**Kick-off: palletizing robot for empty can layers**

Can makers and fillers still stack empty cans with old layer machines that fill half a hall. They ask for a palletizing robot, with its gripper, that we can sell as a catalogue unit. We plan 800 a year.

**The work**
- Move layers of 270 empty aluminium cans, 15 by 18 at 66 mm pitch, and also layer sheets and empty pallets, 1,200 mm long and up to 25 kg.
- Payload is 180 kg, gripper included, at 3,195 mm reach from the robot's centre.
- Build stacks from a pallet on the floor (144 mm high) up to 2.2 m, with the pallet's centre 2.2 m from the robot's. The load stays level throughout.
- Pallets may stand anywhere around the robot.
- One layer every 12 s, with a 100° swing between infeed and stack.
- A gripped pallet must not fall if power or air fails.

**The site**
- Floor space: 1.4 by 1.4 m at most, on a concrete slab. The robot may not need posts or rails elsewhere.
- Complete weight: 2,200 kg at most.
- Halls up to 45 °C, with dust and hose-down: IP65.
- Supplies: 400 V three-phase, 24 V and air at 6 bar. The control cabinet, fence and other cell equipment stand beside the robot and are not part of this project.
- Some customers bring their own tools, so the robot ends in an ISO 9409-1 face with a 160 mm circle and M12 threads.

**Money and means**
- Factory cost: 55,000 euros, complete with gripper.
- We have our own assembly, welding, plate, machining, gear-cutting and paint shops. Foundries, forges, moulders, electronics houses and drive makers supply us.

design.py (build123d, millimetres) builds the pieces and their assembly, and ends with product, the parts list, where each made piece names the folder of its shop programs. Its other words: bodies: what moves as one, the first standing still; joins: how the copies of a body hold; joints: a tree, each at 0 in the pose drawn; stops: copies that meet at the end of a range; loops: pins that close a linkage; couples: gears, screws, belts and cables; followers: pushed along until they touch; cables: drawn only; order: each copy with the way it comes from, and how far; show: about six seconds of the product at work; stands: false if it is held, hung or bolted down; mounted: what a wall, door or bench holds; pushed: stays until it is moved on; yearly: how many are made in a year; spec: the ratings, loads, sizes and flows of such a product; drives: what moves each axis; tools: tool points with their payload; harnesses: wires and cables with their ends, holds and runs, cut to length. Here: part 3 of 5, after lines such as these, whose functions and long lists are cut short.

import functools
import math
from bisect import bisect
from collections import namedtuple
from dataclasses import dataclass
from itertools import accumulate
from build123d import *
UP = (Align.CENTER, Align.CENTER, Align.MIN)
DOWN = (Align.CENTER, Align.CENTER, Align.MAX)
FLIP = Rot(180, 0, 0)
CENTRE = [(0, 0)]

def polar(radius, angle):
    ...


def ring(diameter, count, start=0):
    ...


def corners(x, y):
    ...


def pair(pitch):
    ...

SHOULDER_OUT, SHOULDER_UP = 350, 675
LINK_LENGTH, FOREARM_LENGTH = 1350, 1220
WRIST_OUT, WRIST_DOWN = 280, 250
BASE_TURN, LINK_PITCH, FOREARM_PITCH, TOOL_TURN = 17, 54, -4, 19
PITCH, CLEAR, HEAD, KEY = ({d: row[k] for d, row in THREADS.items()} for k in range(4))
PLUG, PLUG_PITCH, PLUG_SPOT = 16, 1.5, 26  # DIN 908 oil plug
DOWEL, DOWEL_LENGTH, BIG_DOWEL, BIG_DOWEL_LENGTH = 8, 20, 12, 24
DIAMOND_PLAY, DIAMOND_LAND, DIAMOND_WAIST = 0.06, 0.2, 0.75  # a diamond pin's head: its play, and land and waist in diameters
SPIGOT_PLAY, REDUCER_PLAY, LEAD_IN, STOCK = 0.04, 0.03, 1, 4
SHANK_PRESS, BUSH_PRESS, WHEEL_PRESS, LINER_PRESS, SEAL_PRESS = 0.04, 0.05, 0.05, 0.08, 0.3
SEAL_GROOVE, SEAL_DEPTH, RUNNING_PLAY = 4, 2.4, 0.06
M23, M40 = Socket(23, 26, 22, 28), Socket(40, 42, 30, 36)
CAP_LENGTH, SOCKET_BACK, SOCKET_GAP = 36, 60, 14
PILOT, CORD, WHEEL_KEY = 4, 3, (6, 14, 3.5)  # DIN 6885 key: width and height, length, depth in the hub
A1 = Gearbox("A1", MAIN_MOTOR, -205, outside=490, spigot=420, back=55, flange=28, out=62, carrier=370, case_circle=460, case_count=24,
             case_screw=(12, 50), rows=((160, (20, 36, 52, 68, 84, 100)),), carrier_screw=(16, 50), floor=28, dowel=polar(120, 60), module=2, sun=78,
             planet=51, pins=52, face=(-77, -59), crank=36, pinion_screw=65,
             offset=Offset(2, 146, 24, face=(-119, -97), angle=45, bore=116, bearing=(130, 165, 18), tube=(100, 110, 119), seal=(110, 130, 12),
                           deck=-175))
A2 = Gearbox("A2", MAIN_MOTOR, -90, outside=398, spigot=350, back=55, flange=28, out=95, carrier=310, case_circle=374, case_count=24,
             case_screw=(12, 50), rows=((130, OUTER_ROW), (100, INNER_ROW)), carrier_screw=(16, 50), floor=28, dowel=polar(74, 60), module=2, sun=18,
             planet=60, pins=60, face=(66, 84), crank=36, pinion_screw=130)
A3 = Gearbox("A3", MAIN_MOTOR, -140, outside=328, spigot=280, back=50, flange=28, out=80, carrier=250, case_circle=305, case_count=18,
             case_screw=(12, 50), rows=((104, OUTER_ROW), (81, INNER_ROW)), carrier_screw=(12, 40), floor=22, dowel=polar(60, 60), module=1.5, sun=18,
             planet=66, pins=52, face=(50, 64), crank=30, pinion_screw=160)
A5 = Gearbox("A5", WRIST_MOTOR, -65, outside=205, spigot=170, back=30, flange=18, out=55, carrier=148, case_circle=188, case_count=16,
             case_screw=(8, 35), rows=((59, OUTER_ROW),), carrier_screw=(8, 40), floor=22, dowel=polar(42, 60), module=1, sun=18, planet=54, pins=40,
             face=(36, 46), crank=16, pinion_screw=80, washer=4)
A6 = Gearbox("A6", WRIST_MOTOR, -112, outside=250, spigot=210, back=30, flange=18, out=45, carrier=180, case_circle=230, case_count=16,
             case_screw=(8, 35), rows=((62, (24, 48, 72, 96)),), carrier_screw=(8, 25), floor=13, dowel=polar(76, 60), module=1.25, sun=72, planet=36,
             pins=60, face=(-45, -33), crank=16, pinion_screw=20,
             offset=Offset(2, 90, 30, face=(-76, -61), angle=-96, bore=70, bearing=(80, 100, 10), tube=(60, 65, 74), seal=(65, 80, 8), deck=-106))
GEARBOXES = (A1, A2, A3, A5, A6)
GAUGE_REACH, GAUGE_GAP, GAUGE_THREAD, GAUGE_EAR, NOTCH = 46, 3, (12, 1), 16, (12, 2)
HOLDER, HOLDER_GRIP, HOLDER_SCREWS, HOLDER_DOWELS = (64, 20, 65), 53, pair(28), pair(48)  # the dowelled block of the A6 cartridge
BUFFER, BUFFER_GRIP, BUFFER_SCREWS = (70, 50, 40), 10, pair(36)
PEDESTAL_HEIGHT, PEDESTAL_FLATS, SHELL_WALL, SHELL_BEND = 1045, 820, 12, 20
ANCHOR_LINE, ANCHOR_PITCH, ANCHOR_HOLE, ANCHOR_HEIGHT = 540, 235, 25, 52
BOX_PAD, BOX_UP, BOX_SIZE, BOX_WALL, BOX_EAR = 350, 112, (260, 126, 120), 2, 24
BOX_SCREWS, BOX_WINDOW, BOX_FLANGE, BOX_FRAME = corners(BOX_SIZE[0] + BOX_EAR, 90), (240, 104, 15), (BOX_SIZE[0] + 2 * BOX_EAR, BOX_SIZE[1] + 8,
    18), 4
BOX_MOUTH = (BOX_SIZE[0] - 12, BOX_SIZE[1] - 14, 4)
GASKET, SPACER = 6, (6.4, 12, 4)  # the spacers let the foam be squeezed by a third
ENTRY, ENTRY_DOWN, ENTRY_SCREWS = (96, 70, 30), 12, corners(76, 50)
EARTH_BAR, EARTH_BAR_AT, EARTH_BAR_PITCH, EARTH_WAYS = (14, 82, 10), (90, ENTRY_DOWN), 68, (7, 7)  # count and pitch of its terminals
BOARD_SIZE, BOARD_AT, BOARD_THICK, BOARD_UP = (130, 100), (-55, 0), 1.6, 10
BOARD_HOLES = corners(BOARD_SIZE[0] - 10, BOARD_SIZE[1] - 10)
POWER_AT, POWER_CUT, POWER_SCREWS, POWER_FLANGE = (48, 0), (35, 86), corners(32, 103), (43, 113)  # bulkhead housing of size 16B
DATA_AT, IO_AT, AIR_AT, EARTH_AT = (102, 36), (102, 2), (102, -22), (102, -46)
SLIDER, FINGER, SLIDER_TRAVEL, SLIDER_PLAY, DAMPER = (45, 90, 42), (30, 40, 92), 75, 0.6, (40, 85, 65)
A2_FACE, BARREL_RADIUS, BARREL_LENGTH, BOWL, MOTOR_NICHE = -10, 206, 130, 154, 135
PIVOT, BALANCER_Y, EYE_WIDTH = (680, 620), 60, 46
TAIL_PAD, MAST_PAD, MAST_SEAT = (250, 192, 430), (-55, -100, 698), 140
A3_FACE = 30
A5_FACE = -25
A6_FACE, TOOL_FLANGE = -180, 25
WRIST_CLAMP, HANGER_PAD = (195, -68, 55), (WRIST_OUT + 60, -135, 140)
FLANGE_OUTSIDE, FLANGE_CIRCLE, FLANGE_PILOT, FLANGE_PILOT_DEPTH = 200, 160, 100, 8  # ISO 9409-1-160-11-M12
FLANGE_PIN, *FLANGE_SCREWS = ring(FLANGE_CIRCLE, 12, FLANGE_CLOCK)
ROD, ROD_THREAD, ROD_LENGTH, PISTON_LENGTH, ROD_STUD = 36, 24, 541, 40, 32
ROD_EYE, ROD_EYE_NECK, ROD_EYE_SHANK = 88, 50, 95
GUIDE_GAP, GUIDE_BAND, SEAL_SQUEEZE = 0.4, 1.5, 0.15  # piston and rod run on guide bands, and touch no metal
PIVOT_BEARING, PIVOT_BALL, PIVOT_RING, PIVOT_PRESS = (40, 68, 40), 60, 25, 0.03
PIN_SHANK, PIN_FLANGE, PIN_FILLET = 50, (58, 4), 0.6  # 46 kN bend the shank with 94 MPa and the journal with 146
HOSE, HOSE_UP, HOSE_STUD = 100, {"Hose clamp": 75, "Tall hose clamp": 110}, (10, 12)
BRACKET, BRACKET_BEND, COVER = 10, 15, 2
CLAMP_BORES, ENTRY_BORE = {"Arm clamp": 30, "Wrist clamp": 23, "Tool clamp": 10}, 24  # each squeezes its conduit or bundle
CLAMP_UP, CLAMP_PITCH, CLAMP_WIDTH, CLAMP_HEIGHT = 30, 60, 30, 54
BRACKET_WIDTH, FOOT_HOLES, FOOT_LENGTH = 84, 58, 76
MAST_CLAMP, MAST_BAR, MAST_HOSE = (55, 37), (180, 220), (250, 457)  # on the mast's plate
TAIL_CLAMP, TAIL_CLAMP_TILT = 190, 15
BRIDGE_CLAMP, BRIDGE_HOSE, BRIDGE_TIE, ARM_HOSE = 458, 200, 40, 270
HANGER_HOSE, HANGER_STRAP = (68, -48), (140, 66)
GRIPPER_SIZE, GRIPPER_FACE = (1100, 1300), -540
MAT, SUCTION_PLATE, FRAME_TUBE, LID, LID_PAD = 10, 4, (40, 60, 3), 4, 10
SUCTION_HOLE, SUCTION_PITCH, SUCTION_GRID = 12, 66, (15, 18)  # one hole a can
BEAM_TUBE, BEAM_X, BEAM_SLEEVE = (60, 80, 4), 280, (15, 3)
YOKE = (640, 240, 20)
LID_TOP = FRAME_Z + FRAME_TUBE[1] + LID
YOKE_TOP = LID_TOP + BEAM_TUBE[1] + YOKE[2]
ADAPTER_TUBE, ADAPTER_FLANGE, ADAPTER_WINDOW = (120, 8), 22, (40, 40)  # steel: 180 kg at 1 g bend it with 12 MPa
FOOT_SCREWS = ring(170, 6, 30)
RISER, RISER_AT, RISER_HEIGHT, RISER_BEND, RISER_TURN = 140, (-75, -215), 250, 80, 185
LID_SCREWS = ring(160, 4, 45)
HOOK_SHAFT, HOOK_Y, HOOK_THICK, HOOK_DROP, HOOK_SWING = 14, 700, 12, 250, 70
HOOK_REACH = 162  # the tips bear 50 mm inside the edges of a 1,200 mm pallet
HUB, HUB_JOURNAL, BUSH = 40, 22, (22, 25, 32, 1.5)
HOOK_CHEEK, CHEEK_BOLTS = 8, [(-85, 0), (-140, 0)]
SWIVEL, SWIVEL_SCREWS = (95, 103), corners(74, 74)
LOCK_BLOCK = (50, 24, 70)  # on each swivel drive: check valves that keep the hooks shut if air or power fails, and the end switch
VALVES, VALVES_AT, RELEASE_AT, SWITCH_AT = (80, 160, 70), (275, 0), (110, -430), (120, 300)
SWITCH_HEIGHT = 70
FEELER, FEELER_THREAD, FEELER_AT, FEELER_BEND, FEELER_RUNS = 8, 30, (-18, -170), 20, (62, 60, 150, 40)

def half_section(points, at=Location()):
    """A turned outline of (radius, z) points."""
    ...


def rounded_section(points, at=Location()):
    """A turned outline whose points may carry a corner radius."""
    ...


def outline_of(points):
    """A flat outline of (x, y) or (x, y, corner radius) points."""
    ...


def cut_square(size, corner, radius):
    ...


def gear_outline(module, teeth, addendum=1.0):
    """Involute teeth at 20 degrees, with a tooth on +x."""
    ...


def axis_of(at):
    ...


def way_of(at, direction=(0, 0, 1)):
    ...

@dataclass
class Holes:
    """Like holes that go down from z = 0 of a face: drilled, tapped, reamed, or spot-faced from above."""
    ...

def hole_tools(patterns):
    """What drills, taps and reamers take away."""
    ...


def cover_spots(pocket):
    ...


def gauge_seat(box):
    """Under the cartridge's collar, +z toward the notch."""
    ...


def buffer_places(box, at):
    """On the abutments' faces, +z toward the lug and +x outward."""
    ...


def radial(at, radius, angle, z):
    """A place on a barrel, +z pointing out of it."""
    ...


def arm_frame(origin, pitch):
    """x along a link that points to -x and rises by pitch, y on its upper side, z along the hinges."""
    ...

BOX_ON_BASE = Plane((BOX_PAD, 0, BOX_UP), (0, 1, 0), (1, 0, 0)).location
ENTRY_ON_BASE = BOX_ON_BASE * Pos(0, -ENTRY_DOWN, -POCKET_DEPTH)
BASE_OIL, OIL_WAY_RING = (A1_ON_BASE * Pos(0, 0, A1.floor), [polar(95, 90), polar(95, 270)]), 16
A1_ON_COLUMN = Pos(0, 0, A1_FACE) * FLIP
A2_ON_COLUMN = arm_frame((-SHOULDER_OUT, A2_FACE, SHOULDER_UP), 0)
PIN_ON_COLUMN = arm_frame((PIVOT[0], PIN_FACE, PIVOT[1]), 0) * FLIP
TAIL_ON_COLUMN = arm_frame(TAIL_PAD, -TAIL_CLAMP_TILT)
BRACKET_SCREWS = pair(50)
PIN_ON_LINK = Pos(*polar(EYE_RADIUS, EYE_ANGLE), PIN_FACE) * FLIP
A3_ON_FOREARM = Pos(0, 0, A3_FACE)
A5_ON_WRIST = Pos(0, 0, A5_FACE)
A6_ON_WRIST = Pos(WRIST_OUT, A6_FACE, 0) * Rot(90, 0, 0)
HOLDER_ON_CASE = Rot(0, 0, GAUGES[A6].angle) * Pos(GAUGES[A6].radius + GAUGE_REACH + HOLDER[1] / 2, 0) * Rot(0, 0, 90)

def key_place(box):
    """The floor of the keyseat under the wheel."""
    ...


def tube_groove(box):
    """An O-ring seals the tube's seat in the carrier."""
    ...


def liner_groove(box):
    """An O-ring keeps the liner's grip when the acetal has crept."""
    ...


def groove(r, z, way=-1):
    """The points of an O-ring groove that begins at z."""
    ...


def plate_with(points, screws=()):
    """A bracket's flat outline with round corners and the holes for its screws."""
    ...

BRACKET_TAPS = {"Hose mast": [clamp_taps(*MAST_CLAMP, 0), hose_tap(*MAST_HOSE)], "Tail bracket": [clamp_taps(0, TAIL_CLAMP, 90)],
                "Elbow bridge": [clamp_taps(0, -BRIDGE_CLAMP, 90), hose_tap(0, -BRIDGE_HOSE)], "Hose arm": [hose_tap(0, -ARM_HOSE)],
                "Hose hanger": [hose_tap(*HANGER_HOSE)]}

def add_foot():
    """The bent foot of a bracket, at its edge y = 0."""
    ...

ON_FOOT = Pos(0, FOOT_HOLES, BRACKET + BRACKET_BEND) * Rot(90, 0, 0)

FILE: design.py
def make_hose_mast():
    half, (low, high), (x, top) = BRACKET_WIDTH / 2, MAST_BAR, MAST_HOSE
    ear = MAST_CLAMP[0] + CLAMP_PITCH / 2 + 14
    with BuildPart() as mast:
        extrude(plate_with([(-half, 0), (half, 0), (half, 9), (ear, MAST_CLAMP[1] - 18), (ear, MAST_CLAMP[1] + 18), (8, MAST_CLAMP[1] + 30), (8, low),
                            (x + 90, low), (x + 90, high), (x + 45, high + 40), (x + 22, top + 22), (x - 18, top + 22), (x - 10, high),
                            (-half, high)]), BRACKET)
        add(hole_tools(BRACKET_TAPS["Hose mast"]), mode=Mode.SUBTRACT)
        add_foot()
    return mast.part


def make_tail_bracket():
    half, end = BRACKET_WIDTH / 2, TAIL_CLAMP + CLAMP_PITCH / 2 + 14
    with BuildPart() as bracket:
        extrude(plate_with([(-half, 0), (half, 0), (half, 20), (20, end), (-20, end), (-half, 20)]), BRACKET)
        add(hole_tools(BRACKET_TAPS["Tail bracket"]), mode=Mode.SUBTRACT)
        add_foot()
    return bracket.part


def make_elbow_bridge():
    half, end = BRACKET_WIDTH / 2, BRIDGE_CLAMP + CLAMP_PITCH / 2 + 14
    with BuildPart() as bridge:
        extrude(plate_with([(half, 18), (-half, 18), (-24, -end), (24, -end)], BRACKET_SCREWS), BRACKET)
        add(hole_tools(BRACKET_TAPS["Elbow bridge"]), mode=Mode.SUBTRACT)
        with BuildSketch(Pos(0, -BRIDGE_TIE)), Locations(*pair(18)):  # slots for a cable tie
            SlotOverall(16, 8, rotation=90)
        extrude(amount=BRACKET, mode=Mode.SUBTRACT)
    return bridge.part


def make_hose_arm():
    half, end = BRACKET_WIDTH / 2, ARM_HOSE + 22
    with BuildPart() as arm:
        extrude(plate_with([(half, 18), (-half, 18), (-22, -end), (22, -end)], BRACKET_SCREWS), BRACKET)
        add(hole_tools(BRACKET_TAPS["Hose arm"]), mode=Mode.SUBTRACT)
    return arm.part


def make_hose_hanger():
    (x, low), (reach, high) = HANGER_HOSE, HANGER_STRAP
    with BuildPart() as hanger:
        extrude(plate_with([(-BRACKET_WIDTH / 2, 18), (-BRACKET_WIDTH / 2, -18), (x - 20, -18), (x - 20, low - 20), (x + 20, low - 20),
                            (x + 20, high - 20), (reach + 18, high - 20), (reach + 18, high + 20), (x - 20, high + 20), (x - 20, 18)],
                           [*BRACKET_SCREWS, HANGER_STRAP]), BRACKET)
        add(hole_tools(BRACKET_TAPS["Hose hanger"]), mode=Mode.SUBTRACT)
    return hanger.part


PANEL_SOCKETS = {"Data socket": (DATA_AT, 20, 1.5, 26), "Tool socket": (IO_AT, 16, 1.5, 20), "Air union": (AIR_AT, 12, 1, 16)}  # place, thread, pitch, collar
BOARD_SPOTS = [(x + BOARD_AT[0], y + BOARD_AT[1]) for x, y in BOARD_HOLES]
PANEL_HOLES = [*[(at, d + 0.3) for at, d, *_ in PANEL_SOCKETS.values()], (EARTH_AT, CLEAR[6]), *[(at, 4.2) for at in BOARD_SPOTS],
               *[((POWER_AT[0] + x, POWER_AT[1] + y), CLEAR[4]) for x, y in POWER_SCREWS]]


def make_box_frame():
    with BuildPart() as frame:
        with BuildSketch():
            RectangleRounded(*BOX_FLANGE)
            RectangleRounded(*BOX_MOUTH, mode=Mode.SUBTRACT)
            with Locations(*BOX_SCREWS):
                Circle(CLEAR[6] / 2, mode=Mode.SUBTRACT)
        extrude(amount=BOX_FRAME)
    return frame.part


def make_connector_box():
    """A channel whose web is the connector panel; z = 0 under the frame."""
    (width, height, depth), t = BOX_SIZE, BOX_WALL
    x = width / 2
    with BuildPart() as box:
        extrude(Plane.XZ * outline_of([(0, depth - t), (x - t, depth - t, t), (x - t, BOX_FRAME), (x, BOX_FRAME), (x, depth, 2 * t), (0, depth)]),
                height / 2, both=True)
        mirror(about=Plane.YZ)
        with BuildSketch(Plane.XY.offset(depth)):
            for at, d in PANEL_HOLES:
                with Locations(at):
                    Circle(d / 2)
            with Locations(POWER_AT):
                RectangleRounded(*POWER_CUT, 3)
        extrude(amount=-t, mode=Mode.SUBTRACT)
    return box.part


def make_box_side():
    """It stands on the frame, inside the channel, with a gap for the weld."""
    x, top = BOX_SIZE[0] / 2 - BOX_WALL - 0.2, BOX_SIZE[2] - BOX_FRAME - BOX_WALL - 0.2
    with BuildPart() as side:
        extrude(outline_of([(-x, 0), (x, 0), (x, top, BOX_WALL), (-x, top, BOX_WALL)]), BOX_WALL)
    return side.part


def make_box_gasket():
    with BuildPart() as gasket:
        with BuildSketch():
            RectangleRounded(*BOX_FLANGE)
            RectangleRounded(*BOX_MOUTH, mode=Mode.SUBTRACT)
            with Locations(*BOX_SCREWS):
                Circle(SPACER[1] / 2, mode=Mode.SUBTRACT)
        extrude(amount=GASKET)
    return gasket.part


def make_resolver_board():
    with BuildPart() as board:
        Box(*BOARD_SIZE, BOARD_THICK, align=UP)
        with Locations(*BOARD_HOLES):
            Hole(1.6)
    return board.part


# ================================================================ layer gripper
def make_box_tube(section, length):
    """Along y, standing on z = 0."""
    width, height, wall = section
    with BuildPart() as tube:
        with BuildSketch(Plane.XZ), Locations((0, height / 2)):
            Rectangle(width, height)
            Rectangle(width - 2 * wall, height - 2 * wall, mode=Mode.SUBTRACT)
        extrude(amount=length / 2, both=True)
    return tube.part


def make_frame_rail(length):
    half = FRAME_TUBE[0] / 2
    with BuildPart() as rail:
        add(make_box_tube(FRAME_TUBE, length))
        for side in (1, -1):
            split(bisect_by=Plane((half, side * length / 2, 0), z_dir=(1, -side, 0)))
    return rail.part


def make_suction_sheet(thick, margin, hole):
    with BuildPart() as sheet:
        with BuildSketch():
            RectangleRounded(GRIPPER_SIZE[0] - margin, GRIPPER_SIZE[1] - margin, 4)
            with GridLocations(SUCTION_PITCH, SUCTION_PITCH, *SUCTION_GRID):
                Circle(hole / 2, mode=Mode.SUBTRACT)
        extrude(amount=thick)
    return sheet.part


def make_chamber_lid():
    with BuildPart() as lid:
        with BuildSketch():
            RectangleRounded(GRIPPER_SIZE[0] - 12, GRIPPER_SIZE[1] - 12, 4)
            with Locations(RISER_AT, RELEASE_AT):
                Circle(RISER / 2 - 10, mode=Mode.SUBTRACT)
            with Locations(SWITCH_AT):
                Circle(CLEAR[10] / 2, mode=Mode.SUBTRACT)
        extrude(amount=LID)
    return lid.part


LID_RING_HOLES = [Holes("flange screws", Pos(0, 0, LID_PAD), LID_SCREWS, 5, LID_PAD + 2, "tap")]
SWITCH_BOSS_HOLES = [Holes("vacuum switch", Pos(0, 0, LID_PAD), CENTRE, 10, LID_PAD + 3, "tap", 1)]


def make_lid_ring():
    with BuildPart() as pad:
        Cylinder(RISER / 2 + 20, LID_PAD, align=UP)
        Hole(RISER / 2 - 10)
        add(hole_tools(LID_RING_HOLES), mode=Mode.SUBTRACT)
    return pad.part


def make_switch_boss():
    with BuildPart() as boss:
        Cylinder(16, LID_PAD, align=UP)
        add(hole_tools(SWITCH_BOSS_HOLES), mode=Mode.SUBTRACT)
    return boss.part


BEAM_HOLES = [Holes("sleeves of the cheek bolts", Pos(BEAM_TUBE[0] / 2, 0, BEAM_TUBE[1] / 2) * Rot(0, 90, 0),
                    [(0, side * (HOOK_Y + x)) for side in (1, -1) for x, _ in CHEEK_BOLTS], BEAM_SLEEVE[0] + 0.1, BEAM_TUBE[0] + 2, "ream")]


def make_beam_sleeve():
    with BuildPart() as sleeve:
        Cylinder(BEAM_SLEEVE[0] / 2, BEAM_TUBE[0], align=DOWN)
        Hole(BEAM_SLEEVE[0] / 2 - BEAM_SLEEVE[1])
    return sleeve.part


def make_gripper_beam():
    with BuildPart() as beam:
        add(make_box_tube(BEAM_TUBE, GRIPPER_SIZE[1] - 24))
        add(hole_tools(BEAM_HOLES), mode=Mode.SUBTRACT)
    return beam.part


TOOL_CLAMP = Pos(125, 0, YOKE[2]) * Rot(0, 0, 90)
VALVE_SCREWS = [(0, side * (VALVES[1] / 2 + 9)) for side in (1, -1)]
YOKE_HOLES = [Holes("adapter screws", Pos(0, 0, YOKE[2]), FOOT_SCREWS, 12, YOKE[2] + 4, "tap"),
              Holes("cable clamp screws", TOOL_CLAMP, pair(CLAMP_PITCH), 6, YOKE[2] + 2, "tap"),
              Holes("valve terminal screws", Pos(*VALVES_AT, YOKE[2]), VALVE_SCREWS, 6, YOKE[2] + 2, "tap")]


def make_gripper_yoke():
    with BuildPart() as yoke:
        with BuildSketch():
            RectangleRounded(*YOKE[:2], 20)
        extrude(amount=YOKE[2])
        add(hole_tools(YOKE_HOLES), mode=Mode.SUBTRACT)
    return yoke.part


ADAPTER_BORE, ADAPTER_SPIGOT = 80, 5
HEAD_HOLES = [Holes("tool screws", Location(), FLANGE_SCREWS, CLEAR[12], ADAPTER_FLANGE + 1),
              Holes("tool dowel", Location(), [FLANGE_PIN], BIG_DOWEL, ADAPTER_FLANGE + 1, "ream")]
SOLE_HOLES = [Holes("yoke screws", Location(), FOOT_SCREWS, CLEAR[12], ADAPTER_FLANGE + 1)]


def adapter_profile(pilot):
    """From the spigot that enters the tube to the outer face, at z = 0."""
    r, inner = FLANGE_OUTSIDE / 2, ADAPTER_TUBE[0] / 2 - ADAPTER_TUBE[1] - 0.3
    spigot = (FLANGE_PILOT - SPIGOT_PLAY) / 2
    return [(inner - 1, -ADAPTER_FLANGE - 3), (inner, -ADAPTER_FLANGE - 2), (inner, -ADAPTER_FLANGE), (r - 1, -ADAPTER_FLANGE),
            (r, 1 - ADAPTER_FLANGE), (r, -1), (r - 1, 0),
            *([(spigot, 0), (spigot, ADAPTER_SPIGOT - 1), (spigot - 1, ADAPTER_SPIGOT)] if pilot else [])]


def make_adapter_flange(pilot):
    outside = adapter_profile(pilot)
    with BuildPart() as flange:
        revolve(half_section([(ADAPTER_BORE / 2, outside[0][1]), *outside, (ADAPTER_BORE / 2, outside[-1][1])]), Axis.Z)
        add(hole_tools(HEAD_HOLES if pilot else SOLE_HOLES), mode=Mode.SUBTRACT)
    return flange.part


ADAPTER_LENGTH = -YOKE_TOP - 2 * ADAPTER_FLANGE
ADAPTER_HOLES = [Holes("cable window", radial(Location(), ADAPTER_TUBE[0] / 2, 0, ADAPTER_WINDOW[1]), CENTRE, ADAPTER_WINDOW[0], 14, "spot")]


def make_adapter_tube():
    with BuildPart() as tube:
        Cylinder(ADAPTER_TUBE[0] / 2, ADAPTER_LENGTH, align=UP, rotation=(0, 0, 180))
        Hole(ADAPTER_TUBE[0] / 2 - ADAPTER_TUBE[1])
        add(hole_tools(ADAPTER_HOLES), mode=Mode.SUBTRACT)
    return tube.part


CHEEK_HOLES = [Holes("bush seat", Pos(0, 0, HOOK_CHEEK), CENTRE, BUSH[1], HOOK_CHEEK + 2, "ream"),
               Holes("swivel drive screws", Pos(0, 0, HOOK_CHEEK), SWIVEL_SCREWS, 6, HOOK_CHEEK + 2, "tap")]


def make_hook_cheek():
    """Origin on the hook shaft, x outward, y up."""
    with BuildPart() as cheek:
        with BuildSketch() as outline:
            Polygon((-160, -26), (-50, -30), (-42, -190), (8, -190), (48, -110), (48, 48), (-54, 48), (-160, 26), align=None)
            fillet(outline.vertices(), 10)
            with Locations(*CHEEK_BOLTS, FEELER_AT):
                Circle(CLEAR[8] / 2, mode=Mode.SUBTRACT)
        extrude(amount=HOOK_CHEEK)
        add(hole_tools(CHEEK_HOLES), mode=Mode.SUBTRACT)
    return cheek.part

def make_pallet_hook():
    with BuildPart() as hook:
        with BuildSketch() as outline:
            Polygon((-22, 0), (-14, 55 - HOOK_DROP), (-42, 26 - HOOK_DROP), (56 - HOOK_REACH, 26 - HOOK_DROP), (12 - HOOK_REACH, 62 - HOOK_DROP),
                    (-HOOK_REACH, 48 - HOOK_DROP), (50 - HOOK_REACH, -HOOK_DROP), (-28, -HOOK_DROP), (16, 42 - HOOK_DROP), (22, 0), align=None)
            fillet(outline.vertices(), 6)
            Circle(HUB / 2 + 13)
            Circle(HUB / 2 + 0.2, mode=Mode.SUBTRACT)
        extrude(amount=HOOK_THICK)
    return hook.part


HUB_HALF, HUB_END = BEAM_TUBE[0] / 2 - BUSH[3] - 0.2, BEAM_TUBE[0] / 2 + HOOK_CHEEK - 0.5
HUB_PROFILE = [((HUB_JOURNAL - 1) / 2, -HUB_END), ((HUB_JOURNAL - RUNNING_PLAY) / 2, 0.5 - HUB_END), ((HUB_JOURNAL - RUNNING_PLAY) / 2, -HUB_HALF),
               (HUB / 2, -HUB_HALF)]
HUB_SCREW = radial(Location(), HUB / 2, 90, 20)
HUB_HOLES = [Holes("set screw", HUB_SCREW, CENTRE, 6, HUB / 2 - 4, "tap")]


def make_hook_hub():
    with BuildPart() as hub:
        revolve(half_section([(0, -HUB_END), *HUB_PROFILE, *[(r, -z) for r, z in HUB_PROFILE[::-1]], (0, HUB_END)]), Axis.Z)
        with BuildSketch():
            RegularPolygon(HOOK_SHAFT / 2 + 0.05, 6, major_radius=False)
        extrude(amount=HUB_END, both=True, mode=Mode.SUBTRACT)
        add(hole_tools(HUB_HOLES), mode=Mode.SUBTRACT)
    return hub.part


def make_hook_shaft():
    with BuildPart() as shaft:
        with BuildSketch():
            RegularPolygon(HOOK_SHAFT / 2, 6, major_radius=False)
        extrude(amount=BEAM_X + HUB_END, both=True)
    return shaft.part


FEELER_TURNS = (0, -45, 0, 45)


def make_sheet_feeler():
    """Along x from its threaded end, bent in the xy plane. It is drawn without a switch"""
    points = list(accumulate((Vector(polar(run, turn)) for run, turn in zip(FEELER_RUNS, FEELER_TURNS)), initial=Vector()))
    with BuildPart() as feeler:
        with BuildLine():
            FilletPolyline(*points, radius=FEELER_BEND)
        with BuildSketch(Plane.YZ):
            Circle(FEELER / 2)
        sweep()
    return feeler.part


# ================================================================ bought units
def make_ring(bore, outside, z0, z1):
    with BuildPart() as part:
        revolve(half_section([(bore / 2, z0), (outside / 2, z0), (outside / 2, z1), (bore / 2, z1)]), Axis.Z)
    return part.part


def ridge(r, z, width, height):
    """A row of rolling elements, drawn as a ridge"""
    return [(r, z + 0.2 * width), (r - height, z + 0.4 * width), (r - height, z + 0.6 * width), (r, z + 0.8 * width)]


def make_bearing_ring(size, outer, corner=0):
    bore, outside, width = size
    split_at = bore / 2 + (outside - bore) / 5
    race, seat = split_at + 0.03 * outer, (outside if outer else bore) / 2
    back = [(seat + corner, width), (seat, width - corner), (seat, corner), (seat + corner, 0)] if corner else [(seat, width), (seat, 0)]
    with BuildPart() as part:
        revolve(half_section([*back, (race + outer, 0), *ridge(race, 0, width, 1.5), (race + outer, width)]), Axis.Z)
    return part.part


def make_pivot_ball():
    bore, _, width = PIVOT_BEARING
    with BuildPart() as ball:
        with BuildSketch(Plane.XZ) as profile:
            Circle(PIVOT_BALL / 2)
            with Locations((bore / 2, 0)):
                Rectangle(PIVOT_BALL, width, align=(Align.MIN, Align.CENTER), mode=Mode.INTERSECT)
            chamfer(profile.vertices().group_by(Axis.X)[0], PIN_FILLET)
        revolve(axis=Axis.Z)
    return ball.part


def make_pivot_ring():
    """Drawn without its lining and seals"""
    with BuildPart() as part:
        Cylinder(PIVOT_BEARING[1] / 2, PIVOT_RING)
        Sphere((PIVOT_BALL + RUNNING_PLAY) / 2, mode=Mode.SUBTRACT)
    return part.part


def make_guide_band(groove, track):
    """Drawn without its slanted gap"""
    return make_ring(*sorted((groove.root, track)), 0.1, groove.width - 0.1)


def make_sliding_seal(groove, track, lip_at):
    """Unsqueezed: its lip, at this share of its width, stands into the diameter that it slides on."""
    root, r, width = groove.root / 2, track / 2, groove.width - 0.2
    heel, lip = r + 0.1 * (root - r), r - SEAL_SQUEEZE * (root - r)
    with BuildPart() as seal:
        revolve(half_section([(root, 0), (root, width), (heel, width), (lip, lip_at * width + 0.4), (lip, lip_at * width - 0.4), (heel, 0)]), Axis.Z)
    return seal.part


def make_lip_seal(bore, outside, width):
    """Unstretched: the rim is larger than its seat, and the lip smaller than the shaft."""
    r, rim = bore / 2, (outside + SEAL_PRESS) / 2
    lip = r - (1 if bore > 100 else 0.8)
    with BuildPart() as seal:
        revolve(half_section([(r + 1, 0), (rim, 0), (rim, width), (rim - 1.5, width), (rim - 1.5, 2), (r + 2.5, 2), (r + 2, width - 1),
                              (lip, width - 1), (lip, width - 2)]), Axis.Z)
    return seal.part


def make_o_ring(bore):
    with BuildPart() as o_ring:
        Torus((bore + CORD) / 2, CORD / 2)
    return o_ring.part


CASE_GROOVE = -14


def face_groove(box):
    """Mean radius of the O-ring in the carrier's face."""
    return box.carrier / 2 - 4.5


def make_reducer_case(box):
    r, bore, nose = (box.spigot - REDUCER_PLAY) / 2, box.race[0] / 2, box.out - PILOT - 1.5
    rear, _, _, front, _ = box.stack
    with BuildPart() as case:
        revolve(half_section([(bore, rear), (r - 1, rear), (r, rear + 2), *groove(r, CASE_GROOVE), (r, 0), (box.outside / 2 - 1, 0),
                              (box.outside / 2, 1), (box.outside / 2, box.flange - 1), (box.outside / 2 - 1, box.flange),
                              (r, box.flange), (r, nose), (bore, nose), (bore, front), (bore - 3, front), (bore - 3, rear + box.race[1]),
                              (bore, rear + box.race[1])]), Axis.Z)
        with Locations(*box.case_spots):
            Hole(CLEAR[box.case_screw[0]] / 2, box.flange)
    return case.part


def carrier_taps(box):
    d, length = box.carrier_screw
    face, depth = Pos(0, 0, box.out), length - box.floor - box.washer + 3
    return [Holes("output screws", face, box.carrier_spots, d, depth, "tap", drilled=depth),
            Holes("dowel", face, [box.dowel], DOWEL, DOWEL_LENGTH / 2)]


def make_reducer_carrier(box):
    r, width, o = (box.carrier - SPIGOT_PLAY) / 2, box.race[1], box.offset
    rear, first, second, front, _ = box.stack
    if o:
        bore = [(o.tube[2] / 2 + 0.5, box.out), (o.tube[2] / 2 + 0.5, box.out - PILOT), (o.tube_seat / 2 + 0.8, box.out - PILOT),
                (o.tube_seat / 2, box.out - PILOT - 2), (o.tube_seat / 2, front),
                (o.bore / 2, front), (o.bore / 2, rear + o.bearing[2] + 1), (o.bearing[1] / 2 - 3, rear + o.bearing[2] + 1),
                (o.bearing[1] / 2 - 3, rear + o.bearing[2]), (o.bearing[1] / 2, rear + o.bearing[2]), (o.bearing[1] / 2, rear)]
    else:
        bore = [(box.motor.sleeve / 2 + 3, box.out), (box.motor.sleeve / 2 + 3, rear)]
    seal, nose = face_groove(box), (box.carrier - REDUCER_PLAY) / 2
    with BuildPart() as carrier:
        revolve(half_section([(r, rear), *ridge(r, rear, width, 2), *ridge(r, front, width, 2), (r, box.out - PILOT - 1),
                              (nose, box.out - PILOT - 0.5), (nose, box.out - 0.5), (nose - 0.5, box.out), (seal + 2, box.out),
                              (seal + 2, box.out - SEAL_DEPTH), (seal - 2, box.out - SEAL_DEPTH), (seal - 2, box.out), *bore]), Axis.Z)
        with BuildSketch(Plane.XY.offset(first - 0.5)):  # room for the discs, round three posts
            Circle(r + 1)
            with Locations(*ring(2 * box.orbit, 3, 60)):
                Circle(0.6 * box.crank, mode=Mode.SUBTRACT)
        extrude(amount=2 * box.disc + 2, mode=Mode.SUBTRACT)
        with Locations(*[(x, y, rear) for x, y in ring(2 * box.orbit, 3)]):
            Cylinder(box.crank / 2, (front + 4 if o else box.out) - rear, align=UP, mode=Mode.SUBTRACT)
        if not o:
            with Locations(*[(x, y, box.face[0] - 1) for x, y in ring(2 * box.orbit, 3)]):
                Cylinder(box.module * (box.planet + 2) / 2 + 1.5, box.out, align=UP, mode=Mode.SUBTRACT)
        add(hole_tools(carrier_taps(box)), mode=Mode.SUBTRACT)
        if box is A1:  # oil ways to the drain plugs
            with Locations(*[(x, y, front - 2) for x, y in BASE_OIL[1]]):
                Cylinder(5, box.out, align=UP, mode=Mode.SUBTRACT)
    return carrier.part


def make_main_bearing(box):
    """Outer ring and balls; the inner race is ground on the carrier."""
    (outside, width), r = box.race, box.carrier / 2 + 0.01
    with BuildPart() as bearing:
        revolve(half_section([(outside / 2, width), (outside / 2, 0), (r, 0), *ridge(r, 0, width, 2), (r, width)]), Axis.Z)
    return bearing.part


def make_cycloid_disc(box):
    """Drawn without its lobes, the ring pins and the cranks' throw"""
    with BuildPart() as disc:
        with BuildSketch():
            Circle(box.race[0] / 2 - 4)
            Circle((box.offset.bore if box.offset else box.motor.sleeve) / 2 + 3, mode=Mode.SUBTRACT)
            for start, radius in ((0, box.crank / 2), (60, 0.6 * box.crank)):
                with Locations(*ring(2 * box.orbit, 3, start)):
                    Circle(radius, mode=Mode.SUBTRACT)
        extrude(amount=box.disc)
    return disc.part


def make_crankshaft(box):
    start, end = (box.face[1], box.stack[3] + 3.9) if box.offset else (-box.back, box.face[0])
    with BuildPart() as crank:
        extrude(gear_outline(box.module, box.planet).moved(Pos(0, 0, box.face[0])), box.face[1] - box.face[0], dir=(0, 0, 1))
        with Locations((0, 0, start)):
            Cylinder((box.crank - RUNNING_PLAY) / 2, end - start, align=UP)
    return crank.part


def motor_rooms(m):
    """Bore of the housing, and the heights of the front shield, the rear shield and the brake."""
    rear = CAP_LENGTH + 26 + m.bearing[2] - m.length
    return 2 * round(m.square / math.sqrt(2) - m.relief - 7), -m.bearing[2] - 6, rear, CAP_LENGTH - m.length


def make_motor_housing(m):
    """z = 0 on its flange, the shaft toward +z, the sockets on +x."""
    bore, front, rear, brake = motor_rooms(m)
    seat, shaft = m.bearing[1] / 2, m.bearing[0] / 2 + 1
    with BuildPart() as housing:
        with BuildSketch() as outline:
            Rectangle(m.square, m.square)
            with Locations(*corners(m.square, m.square)):
                Circle(m.relief, mode=Mode.SUBTRACT)
            fillet(outline.vertices(), 4)
        extrude(amount=brake)
        for z in (front - 20, rear + 6):  # seams of the end shields
            with BuildSketch(Plane.XY.offset(z)):
                Rectangle(m.square + 2, m.square + 2)
                Rectangle(m.square - 4, m.square - 4, mode=Mode.SUBTRACT)
            extrude(amount=3, mode=Mode.SUBTRACT)
        extrude(cut_square(m.square, m.square / 10, 6), -m.flange)
        revolve(rounded_section([(0, brake), (m.cap / 2, brake), (m.cap / 2 - 2, -m.length, 8), (m.cap / 5, -m.length), (m.cap / 5 - 2, 2 - m.length),
                                 (0, 2 - m.length)]), Axis.Z)
        Cylinder((m.spigot - SPIGOT_PLAY) / 2, PILOT, align=UP)
        revolve(half_section([(0, PILOT), (shaft, PILOT), (shaft, -5), (seat - 3, -5), (seat - 3, -6), (seat, -6), (seat, front), (bore / 2, front),
                              (bore / 2, rear), (seat, rear), (seat, rear - m.bearing[2]), (m.cap / 2 - 8, rear - m.bearing[2]),
                              (m.cap / 2 - 8, brake), (26, brake), (26, 8 - m.length), (0, 8 - m.length)]), Axis.Z, mode=Mode.SUBTRACT)
        with Locations(*ring(m.circle, 4, 45)):
            Hole(CLEAR[m.screw[0]] / 2, m.flange)
    return housing.part


def make_motor_stator(m):
    bore, front, rear, _ = motor_rooms(m)
    r, inner = bore / 2, 0.3 * bore + 0.7
    with BuildPart() as stator:
        revolve(half_section([(inner, front - 18), (inner + 3, front - 18), (inner + 5, front - 3), (r - 6, front - 3), (r - 4, front - 18),
                              (r, front - 18), (r, rear + 18), (r - 4, rear + 18), (r - 6, rear + 3), (inner + 5, rear + 3), (inner + 3, rear + 18),
                              (inner, rear + 18)]), Axis.Z)
    return stator.part


def make_motor_rotor(m):
    bore, front, rear, brake = motor_rooms(m)
    journal, r = m.bearing[0] / 2, (m.shaft - 0.02) / 2
    with BuildPart() as rotor:
        revolve(half_section([(0, m.shaft_length - 18), (m.centre_screw / 2, m.shaft_length - 18), (m.centre_screw / 2, m.shaft_length),
                              (r - 1, m.shaft_length), (r, m.shaft_length - 1), (r, 0), (journal, -1), (journal, front),
                              (journal + 3, front), (journal + 3, front - 18), (0.3 * bore, front - 18), (0.3 * bore, rear + 18),
                              (journal + 3, rear + 18), (journal + 3, rear), (journal, rear), (journal, brake),
                              (10, brake), (10, 10 - m.length), (0, 10 - m.length)]), Axis.Z)
        with BuildSketch(Plane.YZ.offset(r - 3)), Locations((0, m.shaft_length / 2 + 1)):
            SlotOverall(m.shaft_length - 16, m.key[0] - 0.02, rotation=90)
        extrude(amount=3 + m.key[1])
    return rotor.part


def make_motor_brake(m):
    brake = motor_rooms(m)[3]
    return make_ring(m.bearing[0] + 0.6, m.cap - 16, brake, brake + 24)


def make_motor_resolver(m):
    return make_ring(20.6, 52, 10 - m.length, 28 - m.length)


def make_angle_socket(size):
    """Its mouth looks along +x."""
    _, width, up, reach = size
    r = width / 2
    with BuildPart() as socket:
        Box(width, width, 4, align=UP)
        Cylinder(r - 2, up, align=UP)
        revolve(rounded_section([(0, -r - 1), (r, -r - 1, 6), (r, reach), (r - 3, reach), (r - 3, reach - 1), (0, reach - 1)],
                                Pos(0, 0, up) * Rot(0, 90, 0)), Axis((0, 0, up), (1, 0, 0)))
    return socket.part


def add_hexagon(flats, z0, z1, mode=Mode.ADD):
    with BuildSketch(Plane.XY.offset(z0)) as hexagon:
        RegularPolygon(flats / 2, 6, major_radius=False)
    extrude(hexagon.sketch, z1 - z0, mode=mode)


def make_cap_screw(d, length):
    with BuildPart() as screw:
        Cylinder(d / 2, length, align=DOWN)
        Cylinder(HEAD[d] / 2, d, align=UP)
        add_hexagon(KEY[d], 0.45 * d, d, Mode.SUBTRACT)
    return screw.part


def make_hex_bolt(d, length, flats, height):
    with BuildPart() as bolt:
        Cylinder(d / 2, length, align=DOWN)
        add_hexagon(flats, 0, height)
    return bolt.part


def make_nut(d, flats, height):
    with BuildPart() as nut:
        add_hexagon(flats, 0, height)
        Hole(d / 2)
    return nut.part


def make_locking_nut():
    with BuildPart() as nut:
        add_hexagon(13, 0, 6.8)
        Cylinder(6, 9.2, align=UP)
        Hole(4)
    return nut.part


def make_set_screw(d, length):
    with BuildPart() as screw:
        Cylinder(d / 2, length, align=DOWN)
        add_hexagon(d / 2, -d / 2, 0, Mode.SUBTRACT)
    return screw.part


def make_dowel(d, length):
    with BuildPart() as dowel:
        Cylinder(d / 2, length, align=UP)
        chamfer(dowel.edges().filter_by(GeomType.CIRCLE), d / 10)
    return dowel.part


def make_wheel_key():
    with BuildPart() as key:
        with BuildSketch():
            SlotOverall(WHEEL_KEY[1], WHEEL_KEY[0])
        extrude(amount=WHEEL_KEY[0])
    return key.part


def make_diamond_pin(d, length):
    """It only clocks a piece, which a spigot or round dowel centres: the lands bear along y, and along x its hole may lie 0.14 off."""
    with BuildPart() as pin:
        r, shank, middle, land = (d - DIAMOND_PLAY) / 2, (d + SHANK_PRESS) / 2, length / 2, DIAMOND_LAND * d / 2
        revolve(half_section([(0, 0), (shank - 0.5, 0), (shank, 1.5), (shank, middle), (r, middle), (r, length - 2), (r - 1, length), (0, length)]),
                Axis.Z)
        edge = math.sqrt(r ** 2 - land ** 2)
        with BuildSketch(Plane.XY.offset(middle)):
            Polygon((DIAMOND_WAIST * d / 2, 0), (land, -edge), (d, -d), (d, d), (land, edge), align=None)
            mirror(about=Plane.YZ)
        extrude(amount=middle, mode=Mode.SUBTRACT)
    return pin.part


def make_fitting(d, length, flats, collar, shape=()):
    """Something that is screwed in by a stud and a hexagon, with a turned shape above."""
    with BuildPart() as fitting:
        Cylinder(d / 2, length, align=DOWN)
        add_hexagon(flats, 0, collar)
        if shape:
            revolve(rounded_section([(0, collar), *shape, (0, shape[-1][1])]), Axis.Z)
    return fitting.part


def make_oil_plug():
    with BuildPart() as plug:
        Cylinder(PLUG / 2, 12, align=DOWN)
        Cylinder(10.5, 3, align=UP)
        add_hexagon(8, -4, 3, Mode.SUBTRACT)
    return plug.part


def make_floor_anchor():
    """A bonded anchor rod, drawn only above the floor"""
    with BuildPart() as anchor:
        Cylinder(10, ANCHOR_HEIGHT, align=UP)
    return anchor.part


def make_zeroing_cartridge():
    """z = 0 under its collar, the pin toward +z; the cap on its tail comes off for the probe."""
    r, tip, tail = GAUGE_THREAD[0] / 2, GAUGE_REACH - GAUGE_GAP, HOLDER[1]
    with BuildPart() as cartridge:
        add(make_fitting(GAUGE_THREAD[0], tail, 17, 6, [(r, 6), (r, tip - 4), (2, tip - 4), (2, tip - 3), (0.3, tip)]))
        Cylinder(r - 1, tail + 8, align=DOWN)
    return cartridge.part


def make_pressure_gauge():
    return make_fitting(10, 10, 14, 6, [(25, 6, 3), (25, 26), (22, 26), (22, 24)])


def make_fill_valve():
    return make_fitting(10, 10, 17, 8, [(8, 8), (8, 24)])


def make_rupture_disc():
    return make_fitting(10, 10, 14, 6, [(6, 6), (6, 10), (3, 10), (3, 7)])


def make_breather():
    with BuildPart() as breather:
        add(make_fitting(5, 5, 8, 3, [(3.5, 3), (3, 8)]))
        Hole(1.2)  # the sintered plug in this passage is left out
    return breather.part


def make_vacuum_switch():
    return make_fitting(10, LID_PAD, 22, 8, [(15, 8), (15, SWITCH_HEIGHT - 12, 3), (6, SWITCH_HEIGHT - 12), (6, SWITCH_HEIGHT)])


def make_flanged_bush():
    bore, seat, flange, thick = BUSH
    outside = seat + BUSH_PRESS
    with BuildPart() as bush:
        revolve(half_section([(bore / 2, 0.5 - HOOK_CHEEK), (outside / 2, 0.5 - HOOK_CHEEK), (outside / 2, 0), (flange / 2, 0), (flange / 2, thick),
                              (bore / 2, thick)]), Axis.Z)
    return bush.part


def make_stop_buffer():
    with BuildPart() as buffer:
        Box(*BUFFER, align=UP)
        fillet(buffer.edges().filter_by(Axis.Z) + buffer.edges().group_by(Axis.Z)[-1], 4)
        with Locations(*[(*spot, BUFFER[2]) for spot in BUFFER_SCREWS]):
            CounterBoreHole(CLEAR[8] / 2, HEAD[8] / 2 + 0.5, BUFFER[2] - BUFFER_GRIP)
    return buffer.part


DAMPER_HOLES = [Holes("screw", FLIP, CENTRE, 8, 15, "tap", drilled=15)]


def make_crash_damper():
    r, length = DAMPER[0] / 2, DAMPER[1]
    with BuildPart() as damper:
        revolve(rounded_section([(0, 0), (11, 0), (r, 9), (r, length, 2), (0, length)]), Axis.Z)
        add(hole_tools(DAMPER_HOLES), mode=Mode.SUBTRACT)
    return damper.part


def make_accumulator():
    with BuildPart() as accumulator:
        add(make_fitting(PLUG, 12, 32, 16, [(16, 16), (16, 24), (60, 30, 48), (60, 90), (62, 92), (62, 98), (60, 100), (60, 160, 48), (14, 166),
                                            (14, 180)]))
        revolve(rounded_section([(0, -12), (4, -12), (4, 32), (54, 36, 44), (54, 154, 44), (0, 158)]), Axis.Z, mode=Mode.SUBTRACT)
    return accumulator.part


def make_cable_clamp(bore):
    """The bundle runs along y. Its two halves are drawn as one, shut"""
    with BuildPart() as clamp:
        with BuildSketch(Plane.XZ):
            RectangleRounded(CLAMP_PITCH + 18, CLAMP_HEIGHT, 3, align=(Align.CENTER, Align.MIN))
            with Locations((0, CLAMP_UP)):
                Circle(bore / 2, mode=Mode.SUBTRACT)
        extrude(amount=CLAMP_WIDTH / 2, both=True)
        with Locations(*pair(CLAMP_PITCH)):
            Hole(CLEAR[6] / 2)
    return clamp.part


def make_cable_entry():
    """A split frame with a slit grommet for each cable, drawn as one block with one bore"""
    with BuildPart() as entry:
        with BuildSketch():
            RectangleRounded(*ENTRY[:2], 6)
            Circle(ENTRY_BORE / 2, mode=Mode.SUBTRACT)
            with Locations(*ENTRY_SCREWS):
                Circle(CLEAR[6] / 2, mode=Mode.SUBTRACT)
        extrude(amount=ENTRY[2])
    return entry.part


def make_earth_bar():
    """Drawn without its terminal screws"""
    with BuildPart() as bar:
        Box(*EARTH_BAR, align=UP)
        with GridLocations(1, EARTH_BAR_PITCH, 1, 2):
            Hole(CLEAR[6] / 2)
        with Locations((0, 0, EARTH_BAR[2])), GridLocations(1, EARTH_WAYS[1], 1, EARTH_WAYS[0]):
            Hole(2, EARTH_BAR[2] - 2)
    return bar.part


def make_grommet():
    """As it sits in the window of the adapter's tube."""
    (outside, wall), (window, height), lip = ADAPTER_TUBE, ADAPTER_WINDOW, 2.5
    with BuildPart() as grommet:
        add(make_ring(outside - 2 * (wall + lip), outside + 2 * lip, 0, 2 * height))
        with Locations(ADAPTER_HOLES[0].at):
            Cylinder(window / 2 + lip, window, mode=Mode.INTERSECT)
            Cylinder(window / 2 - lip, window, mode=Mode.SUBTRACT)
        add(make_adapter_tube(), mode=Mode.SUBTRACT)
    return grommet.part


def make_hose_clamp(height):
    """The hose slides through it along x."""
    with BuildPart() as clamp:
        add(make_fitting(*HOSE_STUD, 17, height - HOSE / 2 - 2))
        with BuildSketch(Plane.YZ), Locations((0, height)):
            Circle(HOSE / 2 + 5)
            Rectangle(HOSE + 40, 10)
            Circle(HOSE / 2 + 0.5, mode=Mode.SUBTRACT)
        extrude(amount=14, both=True)
        with Locations(*[(0, y, height + 5) for y, _ in pair(HOSE + 26)]):  # the two screws that shut it
            add(make_cap_screw(6, 16))
    return clamp.part


def make_panel_socket(d, collar):
    with BuildPart() as socket:
        revolve(half_section([(0, -16), (d / 2, -16), (d / 2, 0), (collar / 2, 0), (collar / 2, 4), (d / 2 + 1, 4), (d / 2 + 1, 20), (d / 2 - 2, 20),
                              (d / 2 - 2, 8), (0, 8)]), Axis.Z)
    return socket.part


def make_power_inlet():
    with BuildPart() as inlet:
        with BuildSketch():
            RectangleRounded(*POWER_FLANGE, 4)
            with Locations(*POWER_SCREWS):
                Circle(CLEAR[4] / 2, mode=Mode.SUBTRACT)
        extrude(amount=4)
        with BuildSketch(Plane.XY.offset(-8)):
            RectangleRounded(POWER_CUT[0] - 1, POWER_CUT[1] - 1, 3)
        extrude(amount=36)
        with Locations((0, 0, 28)):
            Box(POWER_CUT[0] - 7, POWER_CUT[1] - 7, 14, align=DOWN, mode=Mode.SUBTRACT)
    return inlet.part


def lid_flange():
    with BuildSketch() as flange:
        Circle(RISER / 2 + 18)
        with Locations(*LID_SCREWS):
            Circle(CLEAR[5] / 2, mode=Mode.SUBTRACT)
    return flange.sketch


RISER_MOUTH = Rot(0, 0, RISER_TURN) * Pos(RISER_BEND, 0, RISER_HEIGHT + RISER_BEND) * Rot(0, 90, 0)


def make_duct_bend():
    bend = Axis((*polar(RISER_BEND, RISER_TURN), RISER_HEIGHT), (*polar(1, RISER_TURN + 90), 0))
    r, neck = RISER / 2, HOSE / 2 - 3
    with BuildPart() as duct:
        extrude(lid_flange(), 5)
        Hole(r - 1)
        beads = [point for z in (100, RISER_HEIGHT - 14) for point in ((r, z), (r + 3, z + 3), (r + 3, z + 7), (r, z + 10))]
        revolve(half_section([(r - 1, 0), (r, 0), *beads, (r, RISER_HEIGHT), (r - 1, RISER_HEIGHT)]), Axis.Z)
        with BuildSketch(Plane.XY.offset(RISER_HEIGHT)):
            Circle(r)
            Circle(r - 1, mode=Mode.SUBTRACT)
        revolve(axis=bend, revolution_arc=90)
        revolve(half_section([(r - 1, 0), (r, 0), (neck, 22), (neck, 45), (neck - 1, 45), (neck - 1, 21)], RISER_MOUTH), axis_of(RISER_MOUTH))
        add(make_ring(2 * neck, HOSE + 3, 31, 43).moved(RISER_MOUTH))  # the clip, with the hose's cuff under it
    return duct.part


RELEASE_HEIGHT = 165


def make_release_valve():
    with BuildPart() as valve:
        extrude(lid_flange(), 5)
        revolve(rounded_section([(0, 5), (66, 5), (66, 60, 8), (20, 70), (20, RELEASE_HEIGHT - 70), (0, RELEASE_HEIGHT - 70)]), Axis.Z)
        with Locations((0, 0, RELEASE_HEIGHT)):
            Box(70, 70, 70, align=DOWN)
        Cylinder(60, 12, align=UP, mode=Mode.SUBTRACT)
        with Locations((0, 0, 36)), PolarLocations(60, 6):
            Box(40, 36, 26, mode=Mode.SUBTRACT)
    return valve.part


def make_valve_terminal():
    with BuildPart() as terminal:
        Box(VALVES[0], VALVES[1] + 36, 10, align=UP)
        Box(*VALVES[:2], VALVES[2] - 24, align=UP)
        with GridLocations(1, 30, 1, 5):
            Box(VALVES[0] - 8, 26, VALVES[2], align=UP)
        with Locations(*VALVE_SCREWS):
            Hole(CLEAR[6] / 2)
    return terminal.part


def make_swivel_drive_case():
    with BuildPart() as case:
        with BuildSketch():
            RectangleRounded(SWIVEL[0], SWIVEL[0], 6)
            Circle(12, mode=Mode.SUBTRACT)
            with Locations(*SWIVEL_SCREWS):
                Circle(CLEAR[6] / 2, mode=Mode.SUBTRACT)
        extrude(amount=SWIVEL[1])
        with Locations((0, (SWIVEL[0] + LOCK_BLOCK[1]) / 2, SWIVEL[1] / 2)):
            Box(*LOCK_BLOCK)
        with Locations((0, 0, 12)):
            Cylinder(40, SWIVEL[1] - 24, align=UP, mode=Mode.SUBTRACT)
    return case.part


def make_swivel_drive_rotor():
    with BuildPart() as rotor:
        revolve(half_section([(0, 1), (11.97, 1), (11.97, 12.1), (39.9, 12.1), (39.9, SWIVEL[1] - 12.1), (11.97, SWIVEL[1] - 12.1),
                              (11.97, SWIVEL[1]), (0, SWIVEL[1])]), Axis.Z)
        add_hexagon(HOOK_SHAFT + 0.1, 0, SWIVEL[1], Mode.SUBTRACT)
    return rotor.part


# ================================================================ where everything stands, in the order of assembly
PEDESTAL = Rot(0, 0, BASE_TURN)
COLUMN = Pos(0, 0, PEDESTAL_HEIGHT)
BASE = COLUMN * PEDESTAL
LINK = COLUMN * arm_frame((-SHOULDER_OUT, 0, SHOULDER_UP), LINK_PITCH)
FOREARM = LINK * Pos(LINK_LENGTH, 0) * Rot(0, 0, FOREARM_PITCH - LINK_PITCH)
WRIST = FOREARM * Pos(FOREARM_LENGTH, 0) * Rot(0, 0, -FOREARM_PITCH)
TOOL = Pos((WRIST * Pos(WRIST_OUT, -WRIST_DOWN)).position) * Rot(0, 0, TOOL_TURN)
FLANGE = TOOL * FLIP * Pos(0, 0, -TOOL_FLANGE)
BOX = BASE * BOX_ON_BASE * Pos(0, 0, SPACER[2])
POCKET_FLOOR = BASE * ENTRY_ON_BASE
PANEL = BOX * Pos(0, 0, BOX_SIZE[2])
PANEL_BACK = PANEL * Pos(0, 0, -BOX_WALL)
STRETCH = (LINK * PIN_ON_LINK).position - (COLUMN * PIN_ON_COLUMN).position
BALANCER = COLUMN * Plane((PIVOT[0], BALANCER_Y, PIVOT[1]), STRETCH, (0, 1, 0)).location
CYLINDER = BALANCER * Rot(0, 90, 0)
PISTON_AT = STRETCH.length - ROD_EYE_SHANK - ROD_LENGTH - PISTON_LENGTH
MAST = COLUMN * Pos(*MAST_PAD) * ON_FOOT
TAIL_BRACKET = COLUMN * TAIL_ON_COLUMN * ON_FOOT
HANGER = WRIST * Pos(*HANGER_PAD)
YOKE_AT = TOOL * Pos(0, 0, YOKE_TOP - YOKE[2])
ON_LID = TOOL * Pos(0, 0, LID_TOP)
ON_PADS = ON_LID * Pos(0, 0, LID_PAD)

# For each axis: the case's frame and body, and the carrier's frame and body
MOUNTS = {A1: (COLUMN * A1_ON_COLUMN, "column", BASE * A1_ON_COLUMN, "base"),
          A2: (COLUMN * A2_ON_COLUMN, "column", LINK * Pos(0, 0, A2_FACE), "link arm"),
          A3: (FOREARM * A3_ON_FOREARM, "forearm", LINK * Pos(LINK_LENGTH, 0, A3_FACE), "link arm"),
          A5: (WRIST * A5_ON_WRIST, "wrist", FOREARM * Pos(FOREARM_LENGTH, 0, A5_FACE), "forearm"),
          A6: (WRIST * A6_ON_WRIST, "wrist", FLANGE * Pos(0, 0, -A6.out), "tool")}
MOTOR_TURNS = {A1: (0, 0), A2: (90, 90), A3: (0, 120), A5: (90, -90), A6: (180, 180)}  # of the motor on its seat, and of its sockets

COPIES, JOINS, ORDER = {}, [], []
PARTS = {box: {} for box in GEARBOXES}


def place(piece, body, places):
    """Sets copies of a piece on a body, and gives their names."""
    copies = COPIES.setdefault(piece, [])
    start = len(copies)
    copies += [(at, body) for at in ([places] if isinstance(places, Location) else places)]
    return [f"{piece}-{k + 1}" for k in range(start, len(copies))]


def last(piece):
    return f"{piece}-{len(COPIES[piece])}"


def step(names, way=None, travel=60):
    return {"put": names, **({"from": way, "travel": travel} if way is not None else {})}


def put(piece, body, places, way=None, travel=60, **joins):
    """One step of the order. The copies come along their own +z unless a way is given; press="X-1" and the like join them to that copy."""
    names = place(piece, body, places)
    JOINS.extend([name, other, kind] for kind, others in joins.items() for other in ([others] if isinstance(others, str) else others)
                 for name in names)
    return step(names, way_of(COPIES[piece][-1][0]) if way is None else way, travel)


def screws(size, body, at, spots):
    return put("Screw M%dx%d" % size, body, [at * Pos(*spot) for spot in spots], travel=size[1] + 5)


def one_by_one(together):
    return [{**together, "put": [name]} for name in together["put"]]


def group(name, steps, way, travel):
    return [{"group": name, "steps": [{"put": steps[0]["put"]}, *steps[1:]]}, step([f"@{name}"], way, travel)]


def o_ring(bore, body, at):
    """It is stretched into its groove, for which "opened" stands"""
    return {"put": place(f"O-ring {bore:g}", body, at), "in_place": "opened"}


def bearing(name, inner, outer, at):
    return place(f"{name} inner ring", inner, at) + place(f"{name} outer ring", outer, at)


def diamond_pin(d, length, body, face, spot, seat, centre=(0, 0)):
    """Its relieved sides look toward the centre and away from it."""
    return put(f"Diamond pin {d}", body, face * Plane((*spot, -length / 2), Vector(spot) - Vector(centre), (0, 0, 1)).location, press=seat)


def pin_pair(d, length, body, face, spots, seat):
    return [put(f"Dowel {d}", body, face * Pos(*spots[0], -length / 2), press=seat), diamond_pin(d, length, body, face, spots[1], seat, spots[0])]


def fit_gauge(box):
    """The cartridge is screwed home in its ear of the housing; that of A6 in its holder."""
    case, fixed, *_ = MOUNTS[box]
    if box is not A6:
        return [put("Zeroing cartridge", fixed, case * gauge_seat(box), travel=35)]
    pad = case * HOLDER_ON_CASE
    return [*pin_pair(DOWEL, DOWEL_LENGTH, fixed, pad, HOLDER_DOWELS, "Wrist frame-1"),
            *group("A6 gauge", [put("A6 gauge holder", fixed, pad), put("Zeroing cartridge", fixed, case * gauge_seat(box))], way_of(case), 60),
            screws((6, 65), fixed, pad * Pos(0, 0, HOLDER_GRIP), HOLDER_SCREWS)]


def fit_buffers(box):
    case, fixed, *_ = MOUNTS[box]
    return [s for at in buffer_places(box, case)
            for s in (put("Stop buffer", fixed, at), put("Screw M8x25", fixed, [at * Pos(*spot, BUFFER_GRIP) for spot in BUFFER_SCREWS], travel=70))]


def fit_reducer(box, housing):
    """On the press, the reducer gets its pin and the centre gear its wheel and bearing. The housing takes seal, reducer, screws and tube."""
    (case, fixed, carrier, driven), n, o, parts = MOUNTS[box], box.name, box.offset, PARTS[box]
    out, (rear, first, second, front, seal) = way_of(case), box.stack
    unit = [*place(f"{n} reducer case", fixed, case), *place(f"{n} reducer carrier", driven, carrier),
            *place(f"{n} main bearing", fixed, [case * Pos(0, 0, z) for z in (rear, front)]),
            *place(f"{n} output seal", fixed, case * Pos(0, 0, seal + 7) * FLIP),
            *place(f"{n} cycloid disc", driven, [carrier * Pos(0, 0, z) for z in (first, second)])]
    for k in range(3):
        unit += place(f"{n} crankshaft", f"{n} crank {k + 1}", carrier * Rot(0, 0, 120 * k) * Pos(box.orbit, 0) * Rot(0, 0, 180 + 180 / box.planet))
    bench = [step(unit), diamond_pin(DOWEL, DOWEL_LENGTH, driven, carrier * Pos(0, 0, box.out), box.dowel, f"{n} reducer carrier-1"),
             o_ring(box.spigot - 5, fixed, case * Pos(0, 0, CASE_GROOVE + SEAL_GROOVE / 2))]
    if o:
        wheel, top = f"{n} centre gear", o.shoulder - o.bearing[2]
        unit += bearing(f"{n} carrier bearing", wheel, driven, carrier * Pos(0, 0, rear))
        bench += group(wheel, [put(wheel, wheel, carrier), put("Wheel key", wheel, carrier * key_place(box)),
                               put(f"{n} centre wheel", wheel, carrier, -out, press=f"{wheel}-1"),
                               step(bearing(f"{n} gear bearing", wheel, fixed, case * Pos(0, 0, top)), -out)], -out, 60)
        JOINS.append([f"{n} gear bearing inner ring-1", f"{wheel}-1", "press"])
        steps = [put(f"{n} tube seal", fixed, case * Pos(0, 0, top - 2 - o.seal[2]), out, 200, press=housing)]
    else:
        steps = [put(f"{box.motor.name} input seal", fixed, case * box.motor_at * Pos(0, 0, 10), -out, press=housing)]
    steps += [*group(f"{n} reducer", bench, out, 200), screws(box.case_screw, fixed, case * Pos(0, 0, box.flange), box.case_spots), *fit_gauge(box)]
    if o:
        steps += [*group(f"{n} tube", [put(f"{n} cable tube", driven, carrier, press=f"{n} reducer carrier-1"),
                                       o_ring(o.tube_seat - 5, driven, carrier * Pos(0, 0, tube_groove(box) + SEAL_GROOVE / 2))], out, 260),
                  *group(f"{n} liner", [put(f"{n} tube liner", driven, carrier, press=f"{n} cable tube-1"),
                                        o_ring(o.tube[0] - 5, driven, carrier * Pos(0, 0, liner_groove(box) + SEAL_GROOVE / 2))], -out, 170)]
    return [*steps, put(f"O-ring {2 * face_groove(box) - CORD:g}", driven, carrier * Pos(0, 0, box.out - SEAL_DEPTH / 2))]


def bolt_carrier(box):
    """The screws lie inside the carrier's O-ring: a bead of flange sealant runs round each of them"""
    _, _, carrier, driven = MOUNTS[box]
    floor = carrier * Pos(0, 0, box.out + box.floor)
    return [*([put("Pressure ring", driven, floor, travel=100)] if box.washer else []),
            screws(box.carrier_screw, driven, floor * Pos(0, 0, box.washer), box.carrier_spots),
            *([] if box.offset else [put("Oil plug", driven, floor)])]


def fit_motor(box):
    """The pinion is keyed and screwed to the motor's shaft, and both go in together. Sealant lies under that screw's head and the flange"""
    (case, fixed, carrier, _), n, m, o, parts = MOUNTS[box], box.name, box.motor, box.offset, PARTS[box]
    seat, rotor, out = case * box.motor_at * Rot(0, 0, MOTOR_TURNS[box][0]), f"{n} rotor", way_of(case)
    shaft = carrier * box.motor_at
    if o:
        lag = o.angle - way_of(case, (1, 0, 0)).get_signed_angle(way_of(carrier, (1, 0, 0)), out)
        shaft = case * box.motor_at * Rot(0, 0, o.angle + 180 + (180 + lag * o.wheel) / o.pinion)
    _, front, rear, _ = motor_rooms(m)
    turn, pitch = MOTOR_TURNS[box][1], (m.power.width + M23.width) / 2 + SOCKET_GAP
    sockets = [seat * Pos(m.square / 2, y, SOCKET_BACK + z - m.length) * Rot(0, 90, 0) * Rot(0, 0, turn)
               for y, z in ([(0, 0), (0, pitch)] if turn % 180 else pair(-pitch))]
    parts["sockets"] = [(*place(f"{m.name} {'socket' if size is M23 else 'power socket'}", fixed, at), at, size)
                        for at, size in zip(sockets, (m.power, M23))]
    unit = [*[name for part in ("housing", "stator", "brake", "resolver") for name in place(f"{m.name} {part}", fixed, seat)],
            *place(f"{m.name} rotor", rotor, shaft), *[name for name, *_ in parts["sockets"]],
            *bearing(f"{m.name} bearing", rotor, fixed, [seat * Pos(0, 0, z) for z in (front, rear - m.bearing[2])])]
    parts["motor"] = [last(f"{m.name} stator"), last(f"{m.name} rotor")]
    bench = [step(unit), put(f"{n} pinion", rotor, shaft), screws((m.centre_screw, box.pinion_screw), rotor, shaft * Pos(0, 0, box.teeth[3]), CENTRE)]
    return [*group(f"{n} motor", bench, -out, box.teeth[3] + 30), screws(m.screw, fixed, seat * FLIP * Pos(0, 0, m.flange), ring(m.circle, 4, 45))]


def plugs(body, frame, oil):
    return put("Oil plug", body, [frame * oil[0] * Pos(*spot) for spot in oil[1]], travel=20)

def cover(piece, body, at, pocket):
    return [put(piece, body, at), screws((6, 12), body, at * Pos(0, 0, COVER), cover_spots(pocket))]


HOLDS, HOSE_RINGS = {"base": {"by": "Cable entry-1", "at": (POCKET_FLOOR * Pos(0, 0, ENTRY[2] / 2)).position, "along": way_of(POCKET_FLOOR)}}, {}


def cable_clamp(hold, piece, body, at):
    steps = [put(piece, body, at, travel=30), screws((6, 65), body, at * Pos(0, 0, CLAMP_HEIGHT), pair(CLAMP_PITCH))]
    HOLDS[hold] = {"by": last(piece), "at": (at * Pos(0, 0, CLAMP_UP)).position, "along": way_of(at, (0, 1, 0))}
    return steps


def hose_clamp(name, body, at, piece="Hose clamp"):
    HOSE_RINGS[name] = [body, (at * Pos(0, 0, HOSE_UP[piece])).position, way_of(at, (1, 0, 0))]
    return put(piece, body, at, travel=20)


def bracket(piece, body, pad, at=None):
    return [put(piece, body, at or pad, way_of(pad)), screws((10, 25), body, pad * Pos(0, 0, BRACKET), BRACKET_SCREWS)]


Z, Y = Vector(0, 0, 1), Vector(0, 1, 0)
